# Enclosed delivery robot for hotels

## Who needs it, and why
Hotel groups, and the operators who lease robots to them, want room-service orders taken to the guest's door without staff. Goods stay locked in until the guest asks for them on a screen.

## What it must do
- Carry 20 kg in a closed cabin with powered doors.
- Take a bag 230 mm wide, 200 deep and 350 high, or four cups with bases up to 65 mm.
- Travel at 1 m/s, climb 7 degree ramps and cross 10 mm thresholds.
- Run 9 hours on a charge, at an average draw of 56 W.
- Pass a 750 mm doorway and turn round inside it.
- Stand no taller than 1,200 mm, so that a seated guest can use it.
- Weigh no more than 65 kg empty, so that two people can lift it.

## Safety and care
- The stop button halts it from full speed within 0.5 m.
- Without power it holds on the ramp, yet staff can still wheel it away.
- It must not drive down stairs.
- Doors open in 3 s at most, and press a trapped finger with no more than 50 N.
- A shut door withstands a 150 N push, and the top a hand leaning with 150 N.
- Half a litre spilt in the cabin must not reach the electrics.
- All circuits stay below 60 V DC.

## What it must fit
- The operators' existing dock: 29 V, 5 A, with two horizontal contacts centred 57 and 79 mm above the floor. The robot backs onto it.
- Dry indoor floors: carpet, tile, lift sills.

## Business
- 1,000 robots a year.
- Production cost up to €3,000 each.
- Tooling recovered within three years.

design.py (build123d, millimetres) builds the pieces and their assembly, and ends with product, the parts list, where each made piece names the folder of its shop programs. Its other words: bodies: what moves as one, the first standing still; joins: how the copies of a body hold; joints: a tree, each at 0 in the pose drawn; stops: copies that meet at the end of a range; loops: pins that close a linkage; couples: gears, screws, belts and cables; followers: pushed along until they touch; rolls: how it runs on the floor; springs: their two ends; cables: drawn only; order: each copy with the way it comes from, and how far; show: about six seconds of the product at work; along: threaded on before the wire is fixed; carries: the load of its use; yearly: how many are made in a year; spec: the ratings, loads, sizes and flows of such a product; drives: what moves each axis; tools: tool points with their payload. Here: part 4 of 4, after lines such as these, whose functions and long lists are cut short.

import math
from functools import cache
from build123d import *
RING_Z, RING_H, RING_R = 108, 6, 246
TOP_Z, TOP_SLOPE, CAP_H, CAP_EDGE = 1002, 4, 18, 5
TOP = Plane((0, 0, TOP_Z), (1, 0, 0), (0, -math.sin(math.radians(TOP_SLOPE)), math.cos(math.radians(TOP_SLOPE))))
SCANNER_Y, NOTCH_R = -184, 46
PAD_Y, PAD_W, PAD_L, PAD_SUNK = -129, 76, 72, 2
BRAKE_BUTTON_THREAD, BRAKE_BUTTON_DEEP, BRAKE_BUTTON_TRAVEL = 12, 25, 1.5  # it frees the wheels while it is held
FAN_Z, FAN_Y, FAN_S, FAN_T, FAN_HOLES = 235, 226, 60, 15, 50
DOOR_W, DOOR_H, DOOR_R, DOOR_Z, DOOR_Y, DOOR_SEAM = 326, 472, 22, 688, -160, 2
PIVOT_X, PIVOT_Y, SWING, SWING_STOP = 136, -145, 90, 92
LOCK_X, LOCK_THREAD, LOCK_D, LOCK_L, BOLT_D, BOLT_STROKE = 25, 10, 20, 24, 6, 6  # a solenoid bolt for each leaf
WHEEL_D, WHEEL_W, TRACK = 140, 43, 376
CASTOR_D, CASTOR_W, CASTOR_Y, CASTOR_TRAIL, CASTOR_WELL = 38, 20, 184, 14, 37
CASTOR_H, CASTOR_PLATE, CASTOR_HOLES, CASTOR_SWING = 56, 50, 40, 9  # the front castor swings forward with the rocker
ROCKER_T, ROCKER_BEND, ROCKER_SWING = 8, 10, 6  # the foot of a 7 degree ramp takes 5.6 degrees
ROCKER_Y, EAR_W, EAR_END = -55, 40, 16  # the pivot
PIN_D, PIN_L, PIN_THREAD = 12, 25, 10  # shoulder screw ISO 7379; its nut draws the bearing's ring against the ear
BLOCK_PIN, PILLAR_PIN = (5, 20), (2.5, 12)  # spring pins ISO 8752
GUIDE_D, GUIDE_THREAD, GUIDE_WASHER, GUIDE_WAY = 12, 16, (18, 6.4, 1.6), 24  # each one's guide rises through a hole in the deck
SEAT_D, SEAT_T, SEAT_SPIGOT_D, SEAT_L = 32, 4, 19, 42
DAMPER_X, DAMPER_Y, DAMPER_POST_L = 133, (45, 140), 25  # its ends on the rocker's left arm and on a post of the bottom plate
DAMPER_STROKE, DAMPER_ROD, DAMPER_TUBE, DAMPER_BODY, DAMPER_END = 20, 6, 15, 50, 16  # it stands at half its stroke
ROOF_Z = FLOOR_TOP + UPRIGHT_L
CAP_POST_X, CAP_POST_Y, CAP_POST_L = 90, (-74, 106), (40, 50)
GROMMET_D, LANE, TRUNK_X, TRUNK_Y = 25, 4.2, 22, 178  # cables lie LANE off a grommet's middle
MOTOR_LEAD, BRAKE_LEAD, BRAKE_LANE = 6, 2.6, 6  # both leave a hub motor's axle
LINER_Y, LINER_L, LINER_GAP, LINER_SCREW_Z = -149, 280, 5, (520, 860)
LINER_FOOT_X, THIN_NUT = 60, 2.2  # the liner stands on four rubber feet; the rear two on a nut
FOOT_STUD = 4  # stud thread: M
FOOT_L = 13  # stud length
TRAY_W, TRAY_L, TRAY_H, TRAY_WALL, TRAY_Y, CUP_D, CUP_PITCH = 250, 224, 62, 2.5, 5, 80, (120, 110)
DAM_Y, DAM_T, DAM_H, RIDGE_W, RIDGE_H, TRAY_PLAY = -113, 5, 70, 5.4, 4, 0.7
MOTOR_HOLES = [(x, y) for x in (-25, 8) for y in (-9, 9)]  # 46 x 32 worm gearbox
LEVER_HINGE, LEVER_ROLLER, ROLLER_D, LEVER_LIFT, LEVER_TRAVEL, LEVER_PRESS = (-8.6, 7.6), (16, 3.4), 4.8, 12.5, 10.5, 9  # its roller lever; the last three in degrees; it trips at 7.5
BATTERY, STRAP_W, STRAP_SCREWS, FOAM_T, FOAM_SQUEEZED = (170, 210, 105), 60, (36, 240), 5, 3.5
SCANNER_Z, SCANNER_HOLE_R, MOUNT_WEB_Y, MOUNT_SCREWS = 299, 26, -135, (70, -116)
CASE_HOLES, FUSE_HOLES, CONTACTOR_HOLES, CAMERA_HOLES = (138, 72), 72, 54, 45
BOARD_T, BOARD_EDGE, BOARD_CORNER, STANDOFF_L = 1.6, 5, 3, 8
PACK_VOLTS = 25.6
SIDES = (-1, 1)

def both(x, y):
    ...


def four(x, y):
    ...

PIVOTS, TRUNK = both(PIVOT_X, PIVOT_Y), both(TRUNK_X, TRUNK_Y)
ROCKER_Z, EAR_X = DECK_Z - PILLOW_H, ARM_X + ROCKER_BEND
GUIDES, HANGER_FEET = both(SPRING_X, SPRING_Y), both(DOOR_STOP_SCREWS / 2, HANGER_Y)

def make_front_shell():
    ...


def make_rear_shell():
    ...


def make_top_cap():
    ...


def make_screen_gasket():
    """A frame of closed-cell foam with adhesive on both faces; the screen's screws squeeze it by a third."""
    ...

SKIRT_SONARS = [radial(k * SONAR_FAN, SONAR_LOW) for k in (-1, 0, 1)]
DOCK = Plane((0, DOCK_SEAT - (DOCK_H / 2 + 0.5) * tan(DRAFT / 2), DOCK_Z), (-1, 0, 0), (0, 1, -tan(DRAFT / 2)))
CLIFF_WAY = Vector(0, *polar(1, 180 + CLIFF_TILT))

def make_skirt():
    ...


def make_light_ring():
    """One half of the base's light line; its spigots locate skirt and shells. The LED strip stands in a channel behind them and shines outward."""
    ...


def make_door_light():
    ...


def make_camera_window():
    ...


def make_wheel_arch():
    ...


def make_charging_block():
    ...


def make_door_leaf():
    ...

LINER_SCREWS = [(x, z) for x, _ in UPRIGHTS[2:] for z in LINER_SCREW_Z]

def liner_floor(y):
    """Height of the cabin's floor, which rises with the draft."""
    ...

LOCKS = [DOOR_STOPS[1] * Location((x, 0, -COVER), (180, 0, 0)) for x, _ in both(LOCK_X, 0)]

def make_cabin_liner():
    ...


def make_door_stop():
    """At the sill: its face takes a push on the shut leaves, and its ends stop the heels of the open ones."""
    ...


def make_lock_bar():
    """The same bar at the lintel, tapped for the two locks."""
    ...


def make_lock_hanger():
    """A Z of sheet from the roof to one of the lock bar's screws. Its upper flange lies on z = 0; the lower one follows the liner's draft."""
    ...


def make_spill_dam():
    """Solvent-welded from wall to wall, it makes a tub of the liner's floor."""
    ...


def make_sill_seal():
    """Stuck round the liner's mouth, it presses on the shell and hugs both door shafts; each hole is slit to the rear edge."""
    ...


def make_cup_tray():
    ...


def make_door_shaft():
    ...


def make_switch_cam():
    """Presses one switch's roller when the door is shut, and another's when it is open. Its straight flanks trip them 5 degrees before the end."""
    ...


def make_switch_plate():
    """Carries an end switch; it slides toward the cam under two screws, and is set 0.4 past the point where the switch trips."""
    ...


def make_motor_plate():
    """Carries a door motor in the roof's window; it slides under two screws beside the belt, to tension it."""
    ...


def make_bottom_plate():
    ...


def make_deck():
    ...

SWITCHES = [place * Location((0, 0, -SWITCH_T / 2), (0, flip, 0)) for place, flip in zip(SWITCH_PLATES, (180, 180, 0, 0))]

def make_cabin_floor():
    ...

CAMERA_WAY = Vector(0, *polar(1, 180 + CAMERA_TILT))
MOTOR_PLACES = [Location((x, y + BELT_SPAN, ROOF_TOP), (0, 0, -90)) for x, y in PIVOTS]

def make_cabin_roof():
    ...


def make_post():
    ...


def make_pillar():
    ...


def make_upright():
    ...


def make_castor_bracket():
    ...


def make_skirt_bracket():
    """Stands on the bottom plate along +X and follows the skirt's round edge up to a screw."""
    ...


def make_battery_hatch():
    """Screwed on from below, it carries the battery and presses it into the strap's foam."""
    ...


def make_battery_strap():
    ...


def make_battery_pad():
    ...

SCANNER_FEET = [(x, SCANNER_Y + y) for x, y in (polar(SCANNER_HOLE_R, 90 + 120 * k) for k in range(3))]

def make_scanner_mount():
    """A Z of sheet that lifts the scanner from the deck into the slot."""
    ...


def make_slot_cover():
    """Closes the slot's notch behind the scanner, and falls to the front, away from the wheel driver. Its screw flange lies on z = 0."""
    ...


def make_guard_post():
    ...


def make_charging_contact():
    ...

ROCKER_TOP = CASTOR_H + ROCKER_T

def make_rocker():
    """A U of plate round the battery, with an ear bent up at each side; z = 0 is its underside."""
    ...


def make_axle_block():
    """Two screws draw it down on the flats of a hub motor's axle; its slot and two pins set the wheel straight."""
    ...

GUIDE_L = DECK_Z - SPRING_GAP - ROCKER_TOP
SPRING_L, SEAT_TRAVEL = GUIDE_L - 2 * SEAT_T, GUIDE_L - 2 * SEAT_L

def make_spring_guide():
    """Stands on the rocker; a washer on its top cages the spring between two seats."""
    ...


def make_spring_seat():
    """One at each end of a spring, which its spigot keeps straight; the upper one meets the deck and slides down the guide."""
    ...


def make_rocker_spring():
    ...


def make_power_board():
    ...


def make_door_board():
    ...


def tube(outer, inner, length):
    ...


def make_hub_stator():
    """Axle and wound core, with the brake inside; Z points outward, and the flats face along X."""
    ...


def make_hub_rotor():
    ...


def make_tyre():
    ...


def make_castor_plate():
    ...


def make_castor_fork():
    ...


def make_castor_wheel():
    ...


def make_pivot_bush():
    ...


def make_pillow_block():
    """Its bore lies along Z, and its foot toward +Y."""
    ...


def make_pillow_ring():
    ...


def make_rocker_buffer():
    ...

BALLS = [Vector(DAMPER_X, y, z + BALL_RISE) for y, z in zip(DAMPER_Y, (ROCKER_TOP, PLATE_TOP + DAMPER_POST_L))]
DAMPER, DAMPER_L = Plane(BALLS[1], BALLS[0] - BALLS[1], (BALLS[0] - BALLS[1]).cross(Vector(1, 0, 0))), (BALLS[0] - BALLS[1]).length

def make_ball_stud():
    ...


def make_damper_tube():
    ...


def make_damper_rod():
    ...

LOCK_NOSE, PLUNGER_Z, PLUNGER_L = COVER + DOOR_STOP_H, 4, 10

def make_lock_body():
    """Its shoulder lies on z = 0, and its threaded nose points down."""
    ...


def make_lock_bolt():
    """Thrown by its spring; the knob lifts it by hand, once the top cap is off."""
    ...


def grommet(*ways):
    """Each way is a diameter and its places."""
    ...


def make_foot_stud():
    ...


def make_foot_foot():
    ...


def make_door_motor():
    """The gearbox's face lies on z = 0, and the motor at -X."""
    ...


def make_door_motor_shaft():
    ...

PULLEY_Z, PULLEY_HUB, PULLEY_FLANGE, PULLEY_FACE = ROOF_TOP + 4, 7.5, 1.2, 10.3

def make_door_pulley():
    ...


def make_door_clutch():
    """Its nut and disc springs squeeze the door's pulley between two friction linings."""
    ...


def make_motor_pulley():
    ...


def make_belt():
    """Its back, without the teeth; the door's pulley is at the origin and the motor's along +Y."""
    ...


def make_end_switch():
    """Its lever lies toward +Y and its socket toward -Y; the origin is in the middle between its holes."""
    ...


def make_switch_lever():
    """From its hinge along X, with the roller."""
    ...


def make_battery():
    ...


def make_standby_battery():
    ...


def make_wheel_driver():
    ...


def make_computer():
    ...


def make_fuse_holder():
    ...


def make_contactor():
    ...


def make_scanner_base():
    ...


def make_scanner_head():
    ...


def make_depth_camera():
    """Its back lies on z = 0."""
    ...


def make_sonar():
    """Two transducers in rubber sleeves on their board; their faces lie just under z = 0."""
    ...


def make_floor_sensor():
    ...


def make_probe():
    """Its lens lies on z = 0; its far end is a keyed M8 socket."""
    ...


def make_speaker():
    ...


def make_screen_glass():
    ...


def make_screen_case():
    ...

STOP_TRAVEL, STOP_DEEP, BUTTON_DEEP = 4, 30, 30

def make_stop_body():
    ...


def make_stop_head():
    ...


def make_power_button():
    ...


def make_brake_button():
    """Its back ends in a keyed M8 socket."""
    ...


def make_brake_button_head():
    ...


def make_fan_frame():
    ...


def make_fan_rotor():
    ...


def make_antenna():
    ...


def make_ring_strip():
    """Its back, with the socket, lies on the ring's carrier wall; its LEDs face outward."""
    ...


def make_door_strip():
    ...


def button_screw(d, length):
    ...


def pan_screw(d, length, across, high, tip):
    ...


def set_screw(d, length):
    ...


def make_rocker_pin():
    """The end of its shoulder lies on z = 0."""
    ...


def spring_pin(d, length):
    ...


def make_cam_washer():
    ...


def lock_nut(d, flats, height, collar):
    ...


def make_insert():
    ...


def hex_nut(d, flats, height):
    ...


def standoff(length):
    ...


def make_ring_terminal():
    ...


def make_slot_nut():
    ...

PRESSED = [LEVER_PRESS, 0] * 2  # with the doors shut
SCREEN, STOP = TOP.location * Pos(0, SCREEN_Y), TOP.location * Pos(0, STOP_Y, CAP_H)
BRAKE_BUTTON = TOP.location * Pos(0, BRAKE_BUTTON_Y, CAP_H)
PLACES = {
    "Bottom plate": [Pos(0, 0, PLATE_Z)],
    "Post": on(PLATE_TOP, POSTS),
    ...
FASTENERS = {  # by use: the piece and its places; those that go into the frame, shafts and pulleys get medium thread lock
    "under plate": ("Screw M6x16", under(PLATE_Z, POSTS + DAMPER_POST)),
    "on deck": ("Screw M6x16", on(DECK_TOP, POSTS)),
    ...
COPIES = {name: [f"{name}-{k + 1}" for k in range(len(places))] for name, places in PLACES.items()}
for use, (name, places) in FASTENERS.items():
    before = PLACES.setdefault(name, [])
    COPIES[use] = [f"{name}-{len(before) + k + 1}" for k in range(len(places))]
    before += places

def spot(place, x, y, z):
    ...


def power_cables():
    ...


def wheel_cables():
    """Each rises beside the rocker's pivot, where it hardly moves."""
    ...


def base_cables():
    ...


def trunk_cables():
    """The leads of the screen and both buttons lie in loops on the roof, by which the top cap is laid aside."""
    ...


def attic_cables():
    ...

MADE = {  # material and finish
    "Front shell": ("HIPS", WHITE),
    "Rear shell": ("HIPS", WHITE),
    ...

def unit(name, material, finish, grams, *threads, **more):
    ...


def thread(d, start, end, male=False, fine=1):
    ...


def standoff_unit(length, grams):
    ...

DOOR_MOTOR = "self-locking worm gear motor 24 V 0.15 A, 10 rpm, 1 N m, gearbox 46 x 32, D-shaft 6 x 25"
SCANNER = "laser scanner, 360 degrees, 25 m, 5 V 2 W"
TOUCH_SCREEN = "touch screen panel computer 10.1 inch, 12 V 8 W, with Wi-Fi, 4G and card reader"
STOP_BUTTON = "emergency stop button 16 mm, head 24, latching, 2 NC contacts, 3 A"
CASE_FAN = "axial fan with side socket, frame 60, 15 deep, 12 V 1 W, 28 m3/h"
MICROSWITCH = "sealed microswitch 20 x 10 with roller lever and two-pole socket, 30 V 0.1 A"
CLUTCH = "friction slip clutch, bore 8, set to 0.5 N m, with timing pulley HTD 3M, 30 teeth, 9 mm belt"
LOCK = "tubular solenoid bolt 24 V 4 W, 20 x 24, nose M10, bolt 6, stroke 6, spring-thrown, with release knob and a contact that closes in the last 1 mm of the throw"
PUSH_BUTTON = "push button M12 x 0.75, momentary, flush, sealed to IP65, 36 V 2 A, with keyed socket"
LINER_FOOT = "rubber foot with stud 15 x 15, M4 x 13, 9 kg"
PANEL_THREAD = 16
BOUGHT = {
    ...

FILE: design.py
    "Block pin": unit("slotted spring pin ISO 8752 5 x 20, heavy duty, 17.54 kN", "spring steel", "oiled spring steel", 1.82),
    "Pillar pin": unit("slotted spring pin ISO 8752 2.5 x 12, heavy duty, 4.38 kN", "spring steel", "oiled spring steel", 0.274),
    "Cam washer": unit("large washer ISO 7093 M3, 9 x 0.8", "steel", "zinc steel", 0.35),
    "Pivot bush": unit("flanged plain bush 8 x 10 x 5.5, flange 15, plastic", "acetal (POM)", "dark grey plastic", 0.4),
    "Grommet": unit("push-in rubber grommet for a 25 hole in a 4 panel, bore 19", "rubber", "black rubber", 3, flexible=True),
    "Lead grip": unit("split strain-relief grommet for a 25 hole in a 4 panel and cables of 6 and 2.6 mm", "rubber", "black rubber", 5, flexible=True),
    "Trunk grip": unit("split strain-relief grommet for a 25 hole in a 4 panel and four cables to 4.5 mm", "rubber", "black rubber", 5, flexible=True),
    "Foot stud": unit(LINER_FOOT, "zinc steel", "zinc steel", 2.64, thread(FOOT_STUD, (0, 0, 0), (0, 0, FOOT_L), True)),
    "Foot rubber": unit(LINER_FOOT, "rubber", "black rubber", 2.43),
    "Thin nut": {"bought": "ISO4035 M4"},
    "Door motor": unit(DOOR_MOTOR, "steel", "zinc steel", 147, *[thread(3, (x, y, 0), (x, y, -5)) for x, y in MOTOR_HOLES]),
    "Door motor shaft": unit(DOOR_MOTOR, "steel", "steel", 11),
    "Door clutch": unit(CLUTCH, "steel", "zinc steel", 44, thread(4, (4, 0, PULLEY_HUB / 2), (10, 0, PULLEY_HUB / 2))),
    "Door pulley": unit(CLUTCH, "aluminium", "aluminium", 16),
    "Door lock": unit(LOCK, "steel", "zinc steel", 48, thread(LOCK_THREAD, (0, 0, 0), (0, 0, -LOCK_NOSE), True)),
    "Lock bolt": unit(LOCK, "steel", "nickel", 17),
    "Motor pulley": unit("timing pulley HTD 3M, 20 teeth, 9 mm belt, bore 6", "aluminium", "aluminium", 10.6, thread(3, (3, 0, PULLEY_HUB / 2), (7, 0, PULLEY_HUB / 2))),
    "Door belt": unit("timing belt round-tooth 3 mm, 9 wide, endless, 225 long, 75 teeth", "rubber", "black rubber", 4.4, flexible=True),
    "End switch": unit(MICROSWITCH, "PBT", "black plastic", 1.6),
    "Switch lever": unit(MICROSWITCH, "stainless steel 301", "stainless steel", 0.25),
    "Battery": unit("LiFePO4 battery pack 25.6 V 20 Ah, with protection board (BMS), thermistor, on/off input and RS485 gauge", "ABS", "#24509a plastic", 5200),
    "Standby battery": unit("LiFePO4 battery pack 25.6 V 1.5 Ah, flanged case, with protection board (BMS) and thermistor", "ABS", "#24509a plastic", 400),
    "Wheel driver": unit("two-channel hub servo driver 24 V, 2 x 15 A, 30 A peak, CAN, with inrush limiter, quick-stop input and brake output 1.5 A", "aluminium", "black paint", 430),
    "Computer": unit("fanless navigation computer 12 V 15 W, with inertial unit and audio amplifier", "aluminium", "aluminium", 800),
    "Fuse holder": unit("fuse holder with 40 A fuse, 32 V", "PA6", "black plastic", 45),
    "Branch fuse": unit("fuse holder with 10 A fuse, 32 V", "PA6", "black plastic", 45),
    "Contactor": unit("DC contactor 50 A, coil 24 V 3 W, with mirror contact", "PBT", "black plastic", 130),
    "Scanner base": unit(SCANNER, "ABS", "black plastic", 130, *[thread(3, (x, y - SCANNER_Y, 0), (x, y - SCANNER_Y, 6)) for x, y in SCANNER_FEET]),
    "Scanner head": unit(SCANNER, "ABS", "black plastic", 60),
    "Depth camera": unit("stereo depth camera 90 x 25 x 25, USB 5 V 2 W", "aluminium", "black paint", 75, *[thread(3, (x, 0, 0), (x, 0, 5)) for x, _ in both(CAMERA_HOLES / 2, 0)]),
    "Sonar": unit("ultrasonic range sensor, two heads in 20 mm sleeves, 5 V, RS485", "ABS", "black plastic", 20),
    "Floor sensor": unit("infrared time-of-flight drop sensor, 45 degree field, 5 V, RS485", "ABS", "black plastic", 5),
    "Drop sensor": unit("infrared time-of-flight floor sensor, barrel 8 x 24, 10 to 150 mm, 5 V, RS485", "ABS", "grey plastic", 3),
    "Dock receiver": unit("infrared receiver for the dock's beacon, barrel 8 x 24, 5 V, RS485", "ABS", "black plastic", 3),
    "Speaker": unit("loudspeaker 57 across, 17 deep, 4 ohm, 2 W, with socket", "steel", "black paint", 50),
    "Screen case": unit(TOUCH_SCREEN, "aluminium", "black paint", 480),
    "Screen glass": unit(TOUCH_SCREEN, "glass", "#e9ecf1 plastic", 180),
    "Antenna": unit("self-adhesive antenna 80 x 15, Wi-Fi and 4G", "FR4", "black plastic", 3),
    "Stop button": unit(STOP_BUTTON, "PA6", "black plastic", 12, thread(PANEL_THREAD, (0, 0, 0), (0, 0, -12), True)),
    "Stop button head": unit(STOP_BUTTON, "PA6", "#3a1414 plastic", 5),
    "Brake button": unit(PUSH_BUTTON, "aluminium", "black paint", 5, thread(BRAKE_BUTTON_THREAD, (0, 0, 0), (0, 0, -12), True, 0.75)),
    "Brake button head": unit(PUSH_BUTTON, "aluminium", "black paint", 0.5),
    "Brake button nut": unit("panel nut M12 x 0.75", "brass", "nickel", 1.1, thread(BRAKE_BUTTON_THREAD, (0, 0, 0), (0, 0, 3), fine=0.75)),
    "Power button": unit("latching on/off push button M16 x 1, two poles, 36 V 5 A", "stainless steel", "steel", 14, thread(PANEL_THREAD, (0, 0, 0), (0, 0, -15), True)),
    "Panel nut": unit("panel nut M16 x 1", "brass", "nickel", 3, thread(PANEL_THREAD, (0, 0, 0), (0, 0, 3))),
    "Fan frame": unit(CASE_FAN, "PBT", "black plastic", 24),
    "Fan rotor": unit(CASE_FAN, "PBT", "black plastic", 12),
    "Ring LED strip": unit("blue LED strip 12 V 3 W, 8 wide, self-adhesive", "PVC", "#bfe0ff plastic", 10, flexible=True),
    "Door LED strip": unit("blue LED strip 12 V 5 W, 4 wide, side-bending", "PVC", "#bfe0ff plastic", 12, flexible=True),
    "Ring terminal": unit("ring terminal M3 for 1.5 mm2", "copper", "tin", 0.6),
    "Standoff": standoff_unit(STANDOFF_L, 1.8),
    "Front cap post": standoff_unit(CAP_POST_L[0], 9),
    "Rear cap post": standoff_unit(CAP_POST_L[1], 11),
    "Slot nut": unit("sliding T-slot nut M5 for slot 6, with spring ball", "steel", "zinc steel", 2.5, thread(5, (0, 0, 0.8), (0, 0, -3.7))),
    "Insert": {"bought": "INSERT M4x6"},
    "Pan screw M4x10": {"bought": "ISO7045 M4x10", "finish": "blackened steel"},
    "Pan screw M2x8": {"bought": "ISO7045 M2x8"},
    "Tapping screw": {"bought": "TAPPING 2.9x9.5"},
    **{name: {"bought": "ISO4026 " + name.split()[-1]} for name in PLACES if name.startswith("Set screw")},
    **{name: {"bought": "ISO7380 " + name.split()[-1], "finish": "blackened steel" if name == "Screw M3x10" else "zinc steel"} for name in PLACES if name.startswith("Screw")},
}


def copies(*names):
    return [copy for name in names for copy in COPIES[name]]


def half(k, *names):
    """The right (0) or left (1) half of the copies of each piece."""
    return [copy for name in names for copy in COPIES[name][k * len(COPIES[name]) // 2:(k + 1) * len(COPIES[name]) // 2]]


def joined(pieces, to, how):
    return [[piece, to, how] for piece in pieces]


def put(pieces, way, travel=30):
    return {"put": pieces, "from": list(way), "travel": travel}


def group(name, first, *steps):
    return {"group": name, "steps": [{"put": first}, *steps]}


def singly(use, travel=15):
    """Fasteners that go in one by one, each along its own axis."""
    return [put([copy], place.z_axis.direction, travel) for copy, place in zip(COPIES[use], FASTENERS[use][1])]


HANDS, ENDS = list(enumerate(zip(SIDES, ("right", "left")))), list(enumerate(zip(SIDES, ("front", "rear"))))
ABOVE, BELOW, FRONT, BEHIND, ACROSS = (0, 0, 1), (0, 0, -1), (0, -1, 0), (0, 1, 0), (1, 0, 0)
TOP_UP, DOCK_OUT = TOP.z_dir, DOCK.z_dir

bodies = {"frame": ["Bottom plate-1"], "rocker": copies("Rocker", "Pillow ring", "Rocker pin", "Pivot nut", "Axle block", "Block pin", "axle blocks", "Hub motor stator", "front castor") + ["Castor plate-1", "Ball stud-1"]}
bodies["rocker"] += copies("Spring guide", "Rocker spring", "Guide washer", "under guides", "on guides") + half(0, "Spring seat")
joints = [{"name": "rocker", "type": "hinge", "on": "frame", "moves": "rocker", "at": [0, ROCKER_Y, ROCKER_Z], "axis": ACROSS, "range": [-ROCKER_SWING, ROCKER_SWING]}]
stops = [{"joint": "rocker", "at": -side * ROCKER_SWING, "between": ["Rocker-1", half(k, "Rocker buffer")[0]]} for k, (side, _) in ENDS]
joins, couples, followers, drives, springs = [], [], [], [], []
for k, (side, hand) in HANDS:
    wheel, door, motor, lock, n = f"{hand} wheel", f"{hand} door", f"{hand} door motor", f"{hand} lock", k + 1
    bodies[wheel] = half(k, "Hub motor rotor", "Tyre")
    bodies[door] = half(k, "Door leaf", "Door shaft", "leaves", "leaf inserts", "Switch cam", "Cam washer", "cams", "Door clutch", "Door pulley", "clutches")
    bodies[motor] = half(k, "Door motor shaft", "Motor pulley", "motor pulleys")
    bodies[lock] = half(k, "Lock bolt")
    joins += joined(half(k, "Block pin"), "Rocker-1", "press")
    joins += joined(half(k, "leaf inserts"), f"Door leaf-{n}", "press")  # knurled and melted in
    joins += [[f"Hub motor stator-{n}", f"Axle block-{n}", "clamp"], [f"Speaker-{n}", f"Wheel arch-{n}", "glue"], [f"Light ring-{n}", "Skirt-1", "glue"], [f"Ring LED strip-{n}", f"Light ring-{n}", "glue"]]
    joints += [
        {"name": wheel, "type": "hinge", "on": "rocker", "moves": wheel, "at": [side * TRACK / 2, 0, WHEEL_D / 2], "axis": ACROSS},
        {"name": lock, "type": "slide", "on": "frame", "moves": lock, "at": list(LOCKS[k].position), "axis": list(LOCKS[k].z_axis.direction), "range": [0, BOLT_STROKE]},
        {"name": door, "type": "hinge", "on": "frame", "moves": door, "at": [*PIVOTS[k], DOOR_Z], "axis": [0, 0, side], "range": [0, SWING_STOP], "after": {lock: BOLT_STROKE}},
        {"name": motor, "type": "hinge", "on": "frame", "moves": motor, "at": list(MOTOR_PLACES[k].position), "axis": [0, 0, side]},
    ]
    stops += [{"joint": door, "at": at, "between": [f"Door leaf-{n}", "Door stop-1"]} for at in (0, SWING_STOP)]
    stops += [{"joint": lock, "at": at, "between": [f"Lock bolt-{n}", f"Door lock-{n}"]} for at in (0, BOLT_STROKE)]
    couples += [{"follows": motor, "drive": door, "between": [f"Motor pulley-{n}", f"Door pulley-{n}"], "belt": f"Door belt-{n}"}]
    drives += [
        {"joint": wheel, "by": [f"Hub motor stator-{n}", f"Hub motor rotor-{n}"], "rated": 5, "peak": 12, "speed": 820, "brake": True},  # 1 m/s; the controller starts and stops at 1.5 m/s2 at most
        {"joint": door, "by": [f"Door motor-{n}", f"Door motor shaft-{n}"], "rated": 0.5, "peak": 0.5, "speed": 40},
        {"joint": lock, "by": [f"Door lock-{n}", f"Lock bolt-{n}"], "rated": 1.5, "peak": 3, "speed": 60},
    ]
for k, (_, hand) in HANDS:
    name, lower, upper = f"{hand} spring seat", *COPIES["Spring seat"][k::2]
    bodies[name] = [upper]
    joints += [{"name": name, "type": "slide", "on": "rocker", "moves": name, "at": [*GUIDES[k], ROCKER_TOP + GUIDE_L], "axis": BELOW, "range": [0, SEAT_TRAVEL]}]
    stops += [{"joint": name, "at": at, "between": [upper, other]} for at, other in ((0, COPIES["Guide washer"][k]), (SEAT_TRAVEL, lower))]
    followers += [{"joint": name, "between": [upper, "Deck-1"], "toward": -1}]
    springs += [{"copy": COPIES["Rocker spring"][k], "from": ["rocker", [*GUIDES[k], ROCKER_TOP + SEAT_T]], "to": [name, [*GUIDES[k], ROCKER_TOP + SEAT_T + SPRING_L]]}]
bodies |= {"damper tube": ["Damper tube-1"], "damper rod": ["Damper rod-1"]}
joints += [
    {"name": "damper swing", "type": "hinge", "on": "frame", "moves": "damper tube", "at": list(BALLS[1]), "axis": ACROSS},
    {"name": "damper", "type": "slide", "on": "damper tube", "moves": "damper rod", "at": list(BALLS[0]), "axis": list(DAMPER.x_dir), "range": [-DAMPER_STROKE / 2, DAMPER_STROKE / 2]},
]
loops = [{"between": ["damper rod", "rocker"], "type": "ball", "at": list(BALLS[0]), "axis": ACROSS}]
for k, (side, end) in ENDS:
    bodies[f"{end} castor fork"], bodies[f"{end} castor wheel"] = half(k, "Castor fork"), half(k, "Castor wheel")
    joints += [
        {"name": f"{end} swivel", "type": "hinge", "on": ("rocker", "frame")[k], "moves": f"{end} castor fork", "at": [0, side * CASTOR_Y, CASTOR_H], "axis": ABOVE},
        {"name": f"{end} castor", "type": "hinge", "on": f"{end} castor fork", "moves": f"{end} castor wheel", "at": [0, side * (CASTOR_Y + CASTOR_TRAIL), CASTOR_D / 2], "axis": ACROSS},
    ]
for k, name in enumerate(f"{hand} {state} switch" for hand in ("right", "left") for state in ("shut", "open")):
    lever = COPIES["Switch lever"][k]
    bodies[name] = [lever]
    joints += [{"name": name, "type": "hinge", "on": "frame", "moves": name, "at": spot(SWITCHES[k], *LEVER_HINGE, 0), "axis": list(-SWITCHES[k].z_axis.direction), "range": [-PRESSED[k], LEVER_TRAVEL - PRESSED[k]]}]
    followers += [{"joint": name, "between": [lever, COPIES["Switch cam"][k // 2]], "toward": -1}]
bodies |= {"scanner head": ["Scanner head-1"], "fan rotor": ["Fan rotor-1"], "stop head": ["Stop button head-1"], "brake button head": ["Brake button head-1"]}
joints += [
    {"name": "scan", "type": "hinge", "on": "frame", "moves": "scanner head", "at": [0, SCANNER_Y, SCANNER_Z], "axis": ABOVE},
    {"name": "fan", "type": "hinge", "on": "frame", "moves": "fan rotor", "at": [0, FAN_Y, FAN_Z], "axis": BEHIND},
    {"name": "stop", "type": "slide", "on": "frame", "moves": "stop head", "at": list(STOP.position), "axis": list(-TOP_UP), "range": [0, STOP_TRAVEL], "holds_by": ["Stop button-1", "Stop button head-1"]},
    {"name": "brake release", "type": "slide", "on": "frame", "moves": "brake button head", "at": list(BRAKE_BUTTON.position), "axis": list(-TOP_UP), "range": [0, BRAKE_BUTTON_TRAVEL]},
]
stops += [{"joint": "stop", "at": STOP_TRAVEL, "between": ["Stop button head-1", "Stop button-1"]}, {"joint": "brake release", "at": BRAKE_BUTTON_TRAVEL, "between": ["Brake button head-1", "Brake button-1"]}]
# The brass inserts are knurled and melted in, not pressed cold
joins += joined(copies("front inserts"), "Front shell-1", "press") + joined(copies("rear inserts"), "Rear shell-1", "press") + joined(copies("dock inserts"), "Charging block-1", "press")
joins += joined(copies("Pivot bush")[:2], "Cabin floor-1", "press") + joined(copies("Pivot bush")[2:], "Cabin roof-1", "press")
joins += joined(copies("Sonar")[:3] + copies("Floor sensor", "Drop sensor"), "Skirt-1", "glue") + joined(["Sonar-4", "Door light-1", "Camera window-1"], "Front shell-1", "glue")
joins += joined(["Sonar-5", "Dock receiver-1"], "Rear shell-1", "glue") + joined(["Spill dam-1", "Sill seal-1"], "Cabin liner-1", "glue")
joins += joined(copies("Antenna", "Screen gasket"), "Top cap-1", "glue") + [["Screen gasket-1", "Screen glass-1", "glue"]]
joins += [["Door LED strip-1", "Door light-1", "glue"], ["Battery pad-1", "Battery strap-1", "glue"], ["Screen glass-1", "Screen case-1", "glue"], ["Cup tray-1", "Cabin liner-1", "rests"]]
joins += joined(copies("Rocker buffer"), "Bottom plate-1", "glue") + joined(half(0, "Pillar pin"), "Deck-1", "press") + joined(half(1, "Pillar pin"), "Cabin floor-1", "press")
joins += joined(copies("Grommet")[:3] + copies("Lead grip"), "Deck-1", "snap") + joined(copies("Trunk grip")[:2], "Cabin floor-1", "snap") + joined(copies("Grommet")[3:] + copies("Trunk grip")[2:], "Cabin roof-1", "snap")

order = [
    {"put": ["Bottom plate-1"]},
    put(copies("Post", "Damper post", "Rocker buffer"), ABOVE), put(copies("under plate"), BELOW),
    put(copies("Castor bracket", "Skirt bracket"), ABOVE), put(copies("castor bracket", "skirt brackets"), ABOVE),
    put(half(1, "Castor plate", "Castor fork", "Castor wheel"), BELOW, 40), put(copies("rear castor"), BELOW, 12),
    group("strap", ["Battery strap-1"], put(["Battery pad-1"], BELOW)), put(["@strap"], ABOVE), put(copies("strap"), ABOVE),
    group("rocker", ["Rocker-1"], put(half(0, "Castor plate", "Castor fork", "Castor wheel"), BELOW, 40), put(copies("front castor"), BELOW, 12), put(copies("Block pin"), ABOVE),
          *[put(half(k, "Hub motor stator", "Hub motor rotor", "Tyre"), (side, 0, 0), 60) for k, (side, _) in HANDS], put(copies("Axle block"), ABOVE), put(copies("axle blocks"), ABOVE, 35),
          put(copies("Spring guide"), ABOVE), put(copies("under guides"), BELOW), *[put(pair, ABOVE, GUIDE_L + 5) for pair in (half(0, "Spring seat"), copies("Rocker spring"), half(1, "Spring seat"))],
          put(copies("Guide washer"), ABOVE), put(copies("on guides"), ABOVE)),
    group("scanner", ["Scanner mount-1"], put(copies("Scanner base", "Scanner head"), ABOVE), put(copies("Guard post"), ABOVE), put(copies("scanner"), BELOW)),
    *[group(f"{hand} arch", half(k, "Wheel arch"), put(half(k, "Speaker"), (-side, 0, 0), 60)) for k, (side, hand) in HANDS],
    group("deck", ["Deck-1"], put(copies("Grommet")[:3] + copies("Standoff")[:4] + half(0, "Pillar pin"), ABOVE),
          *[put(half(k, "Pillow block", "Pillow ring"), BELOW) for k in range(2)], put(copies("pillow blocks"), ABOVE), put(copies("Lock nut"), BELOW),
          put(copies("Wheel driver", "Computer", "Standby battery", "Fuse holder", "Branch fuse", "Contactor") + ["Ring terminal-3"], ABOVE), put(["@scanner"], ABOVE), put(copies("deck units", "bond"), ABOVE),
          put(copies("Pillar"), ABOVE), put(copies("under deck"), BELOW),
          put(["@rocker"], BELOW, 60), *[step for k, (side, _) in HANDS for step in (put(half(k, "Rocker pin"), (side, 0, 0), 45), put(half(k, "Pivot nut"), (-side, 0, 0), 18))], put(copies("Lead grip"), ABOVE),
          *[put([f"@{hand} arch"], (side, 0, 0), 60) for _, (side, hand) in HANDS], put(copies("arches"), ABOVE)),
    put(["@deck"], ABOVE, 170), put(copies("on deck"), ABOVE), put(["Power board-1"], ABOVE), put(copies("power board"), ABOVE),
    put(copies("Ball stud", "Damper tube", "Damper rod"), ABOVE, 15),  # its studs are screwed in first, and the sockets snap onto them
    put(["Slot cover-1"], BEHIND), put(copies("slot cover"), BEHIND),
    group("charging block", ["Charging block-1"], put(copies("dock inserts"), -DOCK_OUT), put(copies("Charging contact"), DOCK_OUT), put(copies("Ring terminal")[:2], -DOCK_OUT, 50), put(copies("terminals", "contacts"), -DOCK_OUT, 50)),
    *[group(f"{end} light ring", half(k, "Light ring"), put(half(k, "Ring LED strip"), ABOVE)) for k, (_, end) in ENDS],
    group("skirt", ["Skirt-1"], put(["@charging block"], DOCK_OUT, 40), put(copies("dock"), -DOCK_OUT), put(["Floor sensor-1"], -CLIFF_WAY), put(copies("Drop sensor"), BELOW),
          *[put([copy], -place.z_dir) for copy, place in zip(COPIES["Sonar"], SKIRT_SONARS)], *[put([f"@{end} light ring"], ABOVE) for _, (_, end) in ENDS]),
    put(["@skirt"], BELOW, 120), put(copies("under skirt"), BELOW), *singly("skirt side"),
    *[group(f"{hand} door", half(k, "Door leaf"), put(half(k, "leaf inserts"), BEHIND), put(half(k, "Door shaft"), BEHIND), put(half(k, "leaves"), BEHIND)) for k, (_, hand) in HANDS],
    group("liner", ["Cabin liner-1"], put(copies("Upright")[2:], BEHIND), *[put([copy], ABOVE, ROOF_Z - z + 10) for copy, (_, z) in zip(COPIES["Slot nut"], LINER_SCREWS)],
          put(copies("liner"), FRONT, LINER_L), put(["Spill dam-1"], FRONT, 50), put(copies("Door stop", "Lock bar"), FRONT), put(copies("Lock hanger"), ABOVE), *singly("door stop"), *singly("lock bar"),
          {"put": ["Cup tray-1"], "path": [[0, 0, DAM_H + 2], [0, -LINER_L, 0]]}),
    *[group(f"end switch {k + 1}", [plate], put(list(pair), BELOW), put(COPIES["switches"][2 * k:2 * k + 2], BELOW))
      for k, (plate, *pair) in enumerate(zip(COPIES["Switch plate"], COPIES["End switch"], COPIES["Switch lever"]))],
    group("cabin", ["Cabin floor-1"], put(copies("Upright")[:2] + copies("Thin nut") + copies("Pivot bush")[:2], ABOVE),
          *[put(list(pair), ABOVE) for pair in zip(COPIES["Foot stud"], COPIES["Foot rubber"])],
          put(["@right door"], ABOVE), put(["@left door"], ABOVE), {"put": ["@liner"], "path": [[0, 40, 0], [0, 0, 560]]}, put(["Sill seal-1"], FRONT),
          *[put(half(k, "Door lock", "Lock bolt"), LOCKS[k].z_axis.direction) for k in range(2)],
          put(copies("under floor", "Switch cam"), BELOW), put(copies("Cam washer"), BELOW), put(copies("cams"), BELOW),
          *[put([f"@end switch {k + 1}"], -place.y_axis.direction, 10) for k, place in enumerate(SWITCHES)], put(copies("switch plates"), BELOW)),
    put(["@cabin"], ABOVE), put(half(1, "Pillar pin"), ABOVE), put(copies("on floor"), ABOVE),
    group("roof", ["Cabin roof-1"], put(copies("Pivot bush")[2:], BELOW), put(copies("Grommet")[3:] + copies("Standoff")[4:] + copies("Front cap post", "Rear cap post"), ABOVE),
          put(["Depth camera-1"], CAMERA_WAY), *singly("camera", 12), put(["Door board-1"], ABOVE), put(copies("door board"), ABOVE)),
    put(["@roof"], ABOVE, 60), put(copies("on roof", "hangers", "Trunk grip"), ABOVE),  # the split grips close round the finished loom
    *[put(half(k, "Door clutch", "Door pulley"), ABOVE, 35) for k in range(2)], *singly("clutches"),
    *[group(f"{hand} door drive", half(k, "Motor plate"), put(half(k, "Door motor", "Door motor shaft"), BELOW), put(half(k, "motors"), ABOVE), put(half(k, "Motor pulley"), ABOVE), singly("motor pulleys")[k])
      for k, (_, hand) in HANDS],
    *[put([f"@{hand} door drive"], ABOVE) for _, (_, hand) in HANDS],
    {"put": copies("Door belt"), "in_place": "wound"},  # an endless belt goes on together with its motor's pulley
    put(copies("motor plates"), ABOVE),
    group("door light", ["Door light-1"], put(["Door LED strip-1"], BEHIND)),
    group("front", ["Front shell-1"], put(copies("front inserts") + ["Sonar-4"], BEHIND), put(["@door light", "Camera window-1"], FRONT, 100)),
    put(["@front"], FRONT, 300), put(copies("pillars", "brow"), BEHIND),
    group("rear", ["Rear shell-1"], put(copies("rear inserts"), FRONT), put(copies("Fan frame", "Fan rotor"), FRONT), put(copies("fan"), FRONT), put(["Power button-1"], BEHIND, 35), put(["Panel nut-1"], FRONT, 35),
          put(["Sonar-5", "Dock receiver-1"], FRONT)),
    put(["@rear"], BEHIND, 300), put(copies("seam"), BEHIND, 120),
    group("top", ["Top cap-1"], put(["Screen gasket-1"], -TOP_UP), put(copies("Screen case", "Screen glass"), -TOP_UP), put(copies("screen", "Antenna"), -TOP_UP),
          *[put(copies(button, f"{button} head"), TOP_UP, 40) for button in ("Stop button", "Brake button")], put(["Panel nut-2", "Brake button nut-1"], -TOP_UP, 40)),
    put(["@top"], TOP_UP, 50), *singly("cap"),
    put(["Battery-1"], BELOW, BATTERY[2] + 15), put(["Battery hatch-1"], BELOW), put(copies("hatch"), BELOW),
]

if __name__ == "__main__":

    def placed(name, piece):
        return [place * piece for place in PLACES[name]]

    assembly = Compound(children=[
        *placed("Bottom plate", make_bottom_plate()),  # Bottom plate
        *placed("Post", make_post()),  # Post
        *placed("Deck", make_deck()),  # Deck
        *placed("Pillar", make_pillar()),  # Pillar
        *placed("Pillar pin", spring_pin(*PILLAR_PIN)),  # Pillar pin
        *placed("Cabin floor", make_cabin_floor()),  # Cabin floor
        *placed("Upright", make_upright()),  # Upright
        *placed("Cabin roof", make_cabin_roof()),  # Cabin roof
        *placed("Grommet", grommet((19, [(0, 0)]))),  # Grommet
        *placed("Lead grip", grommet((MOTOR_LEAD, [(0, 0)]), (BRAKE_LEAD, [(0, BRAKE_LANE)]))),  # Lead grip
        *placed("Trunk grip", grommet((4.5, four(LANE, LANE)))),  # Trunk grip
        *placed("Castor bracket", make_castor_bracket()),  # Castor bracket
        *placed("Castor plate", make_castor_plate()),  # Castor plate
        *placed("Castor fork", make_castor_fork()),  # Castor fork
        *placed("Castor wheel", make_castor_wheel()),  # Castor wheel
        *placed("Rocker", make_rocker()),  # Rocker
        *placed("Pillow block", make_pillow_block()),  # Pillow block
        *placed("Pillow ring", make_pillow_ring()),  # Pillow ring
        *placed("Lock nut", lock_nut(6, 10, 5.2, 1.8)),  # Lock nut
        *placed("Rocker pin", make_rocker_pin()),  # Rocker pin
        *placed("Pivot nut", lock_nut(PIN_THREAD, 16, 8.4, 3)),  # Pivot nut
        *placed("Rocker buffer", make_rocker_buffer()),  # Rocker buffer
        *placed("Spring guide", make_spring_guide()),  # Spring guide
        *placed("Spring seat", make_spring_seat()),  # Spring seat
        *placed("Rocker spring", make_rocker_spring()),  # Rocker spring
        *placed("Guide washer", tube(*GUIDE_WASHER)),  # Guide washer
        *placed("Damper post", hex_nut(6, 10, DAMPER_POST_L)),  # Damper post
        *placed("Ball stud", make_ball_stud()),  # Ball stud
        *placed("Damper tube", make_damper_tube()),  # Damper tube
        *placed("Damper rod", make_damper_rod()),  # Damper rod
        *placed("Axle block", make_axle_block()),  # Axle block
        *placed("Block pin", spring_pin(*BLOCK_PIN)),  # Block pin
        *placed("Hub motor stator", make_hub_stator()),  # Hub motor stator
        *placed("Hub motor rotor", make_hub_rotor()),  # Hub motor rotor
        *placed("Tyre", make_tyre()),  # Tyre
        *placed("Battery hatch", make_battery_hatch()),  # Battery hatch
        *placed("Battery", make_battery()),  # Battery
        *placed("Battery pad", make_battery_pad()),  # Battery pad
        *placed("Battery strap", make_battery_strap()),  # Battery strap
        *placed("Standby battery", make_standby_battery()),  # Standby battery
        *placed("Wheel driver", make_wheel_driver()),  # Wheel driver
        *placed("Computer", make_computer()),  # Computer
        *placed("Fuse holder", make_fuse_holder()),  # Fuse holder
        *placed("Branch fuse", make_fuse_holder()),  # Branch fuse
        *placed("Contactor", make_contactor()),  # Contactor
        *placed("Standoff", standoff(STANDOFF_L)),  # Standoff
        *placed("Power board", make_power_board()),  # Power board
        *placed("Door board", make_door_board()),  # Door board
        *placed("Scanner mount", make_scanner_mount()),  # Scanner mount
        *placed("Slot cover", make_slot_cover()),  # Slot cover
        *placed("Scanner base", make_scanner_base()),  # Scanner base
        *placed("Scanner head", make_scanner_head()),  # Scanner head
        *placed("Guard post", make_guard_post()),  # Guard post
        *placed("Cabin liner", make_cabin_liner()),  # Cabin liner
        *placed("Foot stud", make_foot_stud()),  # Foot stud
        *placed("Foot rubber", make_foot_foot()),  # Foot rubber
        *placed("Thin nut", hex_nut(4, 7, THIN_NUT)),  # Thin nut
        *placed("Door stop", make_door_stop()),  # Door stop
        *placed("Lock bar", make_lock_bar()),  # Lock bar
        *placed("Lock hanger", make_lock_hanger()),  # Lock hanger
        *placed("Door lock", make_lock_body()),  # Door lock
        *placed("Lock bolt", make_lock_bolt()),  # Lock bolt
        *placed("Spill dam", make_spill_dam()),  # Spill dam
        *placed("Sill seal", make_sill_seal()),  # Sill seal
        *placed("Slot nut", make_slot_nut()),  # Slot nut
        *placed("Cup tray", make_cup_tray()),  # Cup tray
        *placed("Door leaf", make_door_leaf()),  # Door leaf
        *placed("Door shaft", make_door_shaft()),  # Door shaft
        *placed("Pivot bush", make_pivot_bush()),  # Pivot bush
        *placed("Switch cam", make_switch_cam()),  # Switch cam
        *placed("Cam washer", make_cam_washer()),  # Cam washer
        *placed("Switch plate", make_switch_plate()),  # Switch plate
        *placed("End switch", make_end_switch()),  # End switch
        *placed("Switch lever", make_switch_lever()),  # Switch lever
        *placed("Motor plate", make_motor_plate()),  # Motor plate
        *placed("Door motor", make_door_motor()),  # Door motor
        *placed("Door motor shaft", make_door_motor_shaft()),  # Door motor shaft
        *placed("Motor pulley", make_motor_pulley()),  # Motor pulley
        *placed("Door clutch", make_door_clutch()),  # Door clutch
        *placed("Door pulley", make_door_pulley()),  # Door pulley
        *placed("Door belt", make_belt()),  # Door belt
        *placed("Depth camera", make_depth_camera()),  # Depth camera
        *placed("Skirt", make_skirt()),  # Skirt
        *placed("Skirt bracket", make_skirt_bracket()),  # Skirt bracket
        *placed("Sonar", make_sonar()),  # Sonar
        *placed("Floor sensor", make_floor_sensor()),  # Floor sensor
        *placed("Drop sensor", make_probe()),  # Drop sensor
        *placed("Dock receiver", make_probe()),  # Dock receiver
        *placed("Charging block", make_charging_block()),  # Charging block
        *placed("Charging contact", make_charging_contact()),  # Charging contact
        *placed("Ring terminal", make_ring_terminal()),  # Ring terminal
        *placed("Light ring", make_light_ring()),  # Light ring
        *placed("Ring LED strip", make_ring_strip()),  # Ring LED strip
        *placed("Wheel arch", make_wheel_arch()),  # Wheel arch
        *placed("Speaker", make_speaker()),  # Speaker
        *placed("Front shell", make_front_shell()),  # Front shell

        *placed("Door light", make_door_light()),  # Door light
        *placed("Door LED strip", make_door_strip()),  # Door LED strip
        *placed("Camera window", make_camera_window()),  # Camera window
        *placed("Rear shell", make_rear_shell()),  # Rear shell
        *placed("Fan frame", make_fan_frame()),  # Fan frame
        *placed("Fan rotor", make_fan_rotor()),  # Fan rotor
        *placed("Power button", make_power_button()),  # Power button
        *placed("Panel nut", hex_nut(PANEL_THREAD, 19, 3)),  # Panel nut
        *placed("Front cap post", standoff(CAP_POST_L[0])),  # Front cap post
        *placed("Rear cap post", standoff(CAP_POST_L[1])),  # Rear cap post
        *placed("Top cap", make_top_cap()),  # Top cap
        *placed("Screen case", make_screen_case()),  # Screen case
        *placed("Screen glass", make_screen_glass()),  # Screen glass
        *placed("Screen gasket", make_screen_gasket()),  # Screen gasket
        *placed("Stop button", make_stop_body()),  # Stop button
        *placed("Stop button head", make_stop_head()),  # Stop button head
        *placed("Brake button", make_brake_button()),  # Brake button
        *placed("Brake button head", make_brake_button_head()),  # Brake button head
        *placed("Brake button nut", hex_nut(BRAKE_BUTTON_THREAD, 14, 3)),  # Brake button nut
        *placed("Antenna", make_antenna()),  # Antenna
        *placed("Screw M6x16", button_screw(6, 16)),  # Screw M6x16
        *placed("Screw M6x20", button_screw(6, 20)),  # Screw M6x20
        *placed("Screw M6x30", button_screw(6, 30)),  # Screw M6x30
        *placed("Screw M5x16", button_screw(5, 16)),  # Screw M5x16
        *placed("Screw M5x10", button_screw(5, 10)),  # Screw M5x10
        *placed("Screw M5x8", button_screw(5, 8)),  # Screw M5x8
        *placed("Screw M4x6", button_screw(4, 6)),  # Screw M4x6
        *placed("Screw M4x8", button_screw(4, 8)),  # Screw M4x8
        *placed("Screw M4x12", button_screw(4, 12)),  # Screw M4x12
        *placed("Screw M4x10", button_screw(4, 10)),  # Screw M4x10
        *placed("Screw M4x16", button_screw(4, 16)),  # Screw M4x16
        *placed("Screw M4x20", button_screw(4, 20)),  # Screw M4x20
        *placed("Screw M4x22", button_screw(4, 22)),  # Screw M4x22
        *placed("Pan screw M4x10", pan_screw(4, 10, 8, 3.1, 3.1)),  # Pan screw M4x10
        *placed("Screw M3x10", button_screw(3, 10)),  # Screw M3x10
        *placed("Screw M3x8", button_screw(3, 8)),  # Screw M3x8
        *placed("Screw M3x5", button_screw(3, 5)),  # Screw M3x5
        *placed("Screw M3x6", button_screw(3, 6)),  # Screw M3x6
        *placed("Pan screw M2x8", pan_screw(2, 8, 4, 1.6, 1.6)),  # Pan screw M2x8
        *placed("Tapping screw", pan_screw(2.9, 9.5, 5.5, 2.4, 0.6)),  # Tapping screw
        *placed("Set screw M4x5", set_screw(4, 5)),  # Set screw M4x5
        *placed("Set screw M3x3", set_screw(3, 3)),  # Set screw M3x3
        *placed("Insert", make_insert()),  # Insert
    ])

product = {
    "name": "Hotel delivery robot",
    "yearly": 1000,
    "pieces": {name: {"folder": name.lower().replace(" ", "_"), "material": material, "finish": finish} for name, (material, finish) in MADE.items()} | BOUGHT,
    "bodies": bodies,
    "joins": joins,
    "joints": joints,
    "stops": stops,
    "loops": loops,
    "couples": couples,
    "followers": followers,
    "springs": springs,
    "drives": drives,
    "rolls": {"along": FRONT, "wheels": [["right wheel", "Tyre-1"], ["left wheel", "Tyre-2"], ["front castor", "Castor wheel-1"], ["rear castor", "Castor wheel-2"]]},
    "tools": [{"on": "Cup tray-1", "at": [0, TRAY_Y, liner_floor(TRAY_Y) + TRAY_H], "payload_kg": 20}],
    "carries": [{"on": ["Cup tray-1"], "newtons": 200}],
    # Rails; their common return is tied to the frame by one wire to the deck.
    #   Pack, 25.6 V 40 A: battery, fuse; 6 mm2 leads to the contactor, the branch fuse and the wheel driver's minus. One pole of the power
    #     button works the pack's on/off input, so that every rail is dead when it is off.
    #   Branch, 25.6 V 10 A: branch fuse, 1.5 mm2 to the power board.
    #   Charge, 29 V 5 A: the two contacts, ring terminals, the power board's 7 A fuse and two blocking diodes, branch, pack. The board's
    #     controller reads the contacts' voltage and the pack's gauge, and passes both to the computer on RS485.
    #   Drive, 25.6 V 30 A peak: contactor, wheel driver; a lead with phases, Hall sensors and encoder through the axle of each hub motor.
    #   Brakes, 25.6 V 0.9 A: two diodes on the power board join the wheel driver's brake output and the release line; a lead through each axle.
    #     With neither, the brakes close: 2 x 6 N m, against 2 x 3.1 N m with the full load on a 7 degree ramp.
    #   Standby, 25.6 V 2 A: a battery of its own, which the dock tops up through a diode and a resistor; a fuse, the brake button, the release line.
    #     While that button is held the robot can be wheeled: stopped, switched off or flat.
    #   On, 25.6 V 4 A: the power board's fuse and the power button's other pole; it feeds the 12 V converter, the contactor's coil and the door board.
    #   Run, 25.6 V 1.5 A: On through the stop button's first contact and a transistor; it feeds the wheel driver's quick-stop input and, through a
    #     diode that keeps the door board's capacitor from holding it up, both door bridges and both locks.
    #     When it drops, the driver brakes at 1.5 m/s2 and sets the brakes, in 0.7 s from 1 m/s. Each of the button's contacts
    #     also starts a timer, and each timer opens one side of the contactor's coil after 1.2 s. The power board's controller watches both contacts
    #     and the contactor's mirror contact; after a stop it keeps Run off until the screen resets it. The computer stays on.
    #   12 V 5 A: converter on the power board; 3.8 A with all on: fan 1 W, the ring's LED strips 6 W, the board's 5 V regulator 1 W, and 38 W for the
    #     computer with its speakers, its 5 V rail and the screen with its antennas.
    #   5 V 2 A: computer; scanner and depth camera on USB; five sonars, the floor sensor, six drop sensors and the dock receiver on RS485.
    #   12 V 0.5 A and 5 V 0.5 A: regulators on the door board; the door's LED strip; its controller, RS485 link, four end switches and each lock's
    #     contact. The board lifts the bolts, then its two bridges drive the door motors (limited to 0.09 A). A leaf runs on for 0.2 s after its
    #     shut switch, onto the stops, and its bolt drops. It counts as locked only with that switch and the lock's contact both closed;
    #     if either doesn't come, something is in the way: the leaf opens again, and the robot stays.
    # Each lead ends in the plug or ferrule of its socket, which isn't drawn
    "cables": [*power_cables(), *wheel_cables(), *base_cables(), *trunk_cables(), *attic_cables()],
    "order": order,
    "show": [
        {"light": True, "seconds": 0.2},
        {"move": {"roll": 500, "front swivel": 180, "scan": 1080, "fan": 2160}, "seconds": 1.3},
        {"move": {"right lock": BOLT_STROKE, "left lock": BOLT_STROKE}, "seconds": 0.1},
        {"move": {"right door": SWING, "left door": SWING, "scan": 2880, "fan": 5760}, "seconds": 2.3},
        {"move": {"right door": 0, "left door": 0, "scan": 4680, "fan": 9360}, "seconds": 2.3},
        {"move": {"right lock": 0, "left lock": 0}, "seconds": 0.1},
        {"move": {"roll": 0, "front swivel": 0, "rear swivel": 180, "scan": 5760, "fan": 11520}, "seconds": 1.3},
    ],
    "spec": {
        "size": [2 * RING_R, None, 1050], "volts": PACK_VOLTS, "watts": 56, "run_hours": 9,
        "grams": 55000,
        "loads": [
            {"on": "Door leaf-1", "newtons": 150, "way": BEHIND, "at": [-40, DOOR_Y, DOOR_Z]},
            {"on": "Top cap-1", "newtons": 150, "way": BELOW, "at": spot(TOP.location, 0, PAD_Y, CAP_H - PAD_SUNK)},
        ],
    },
}
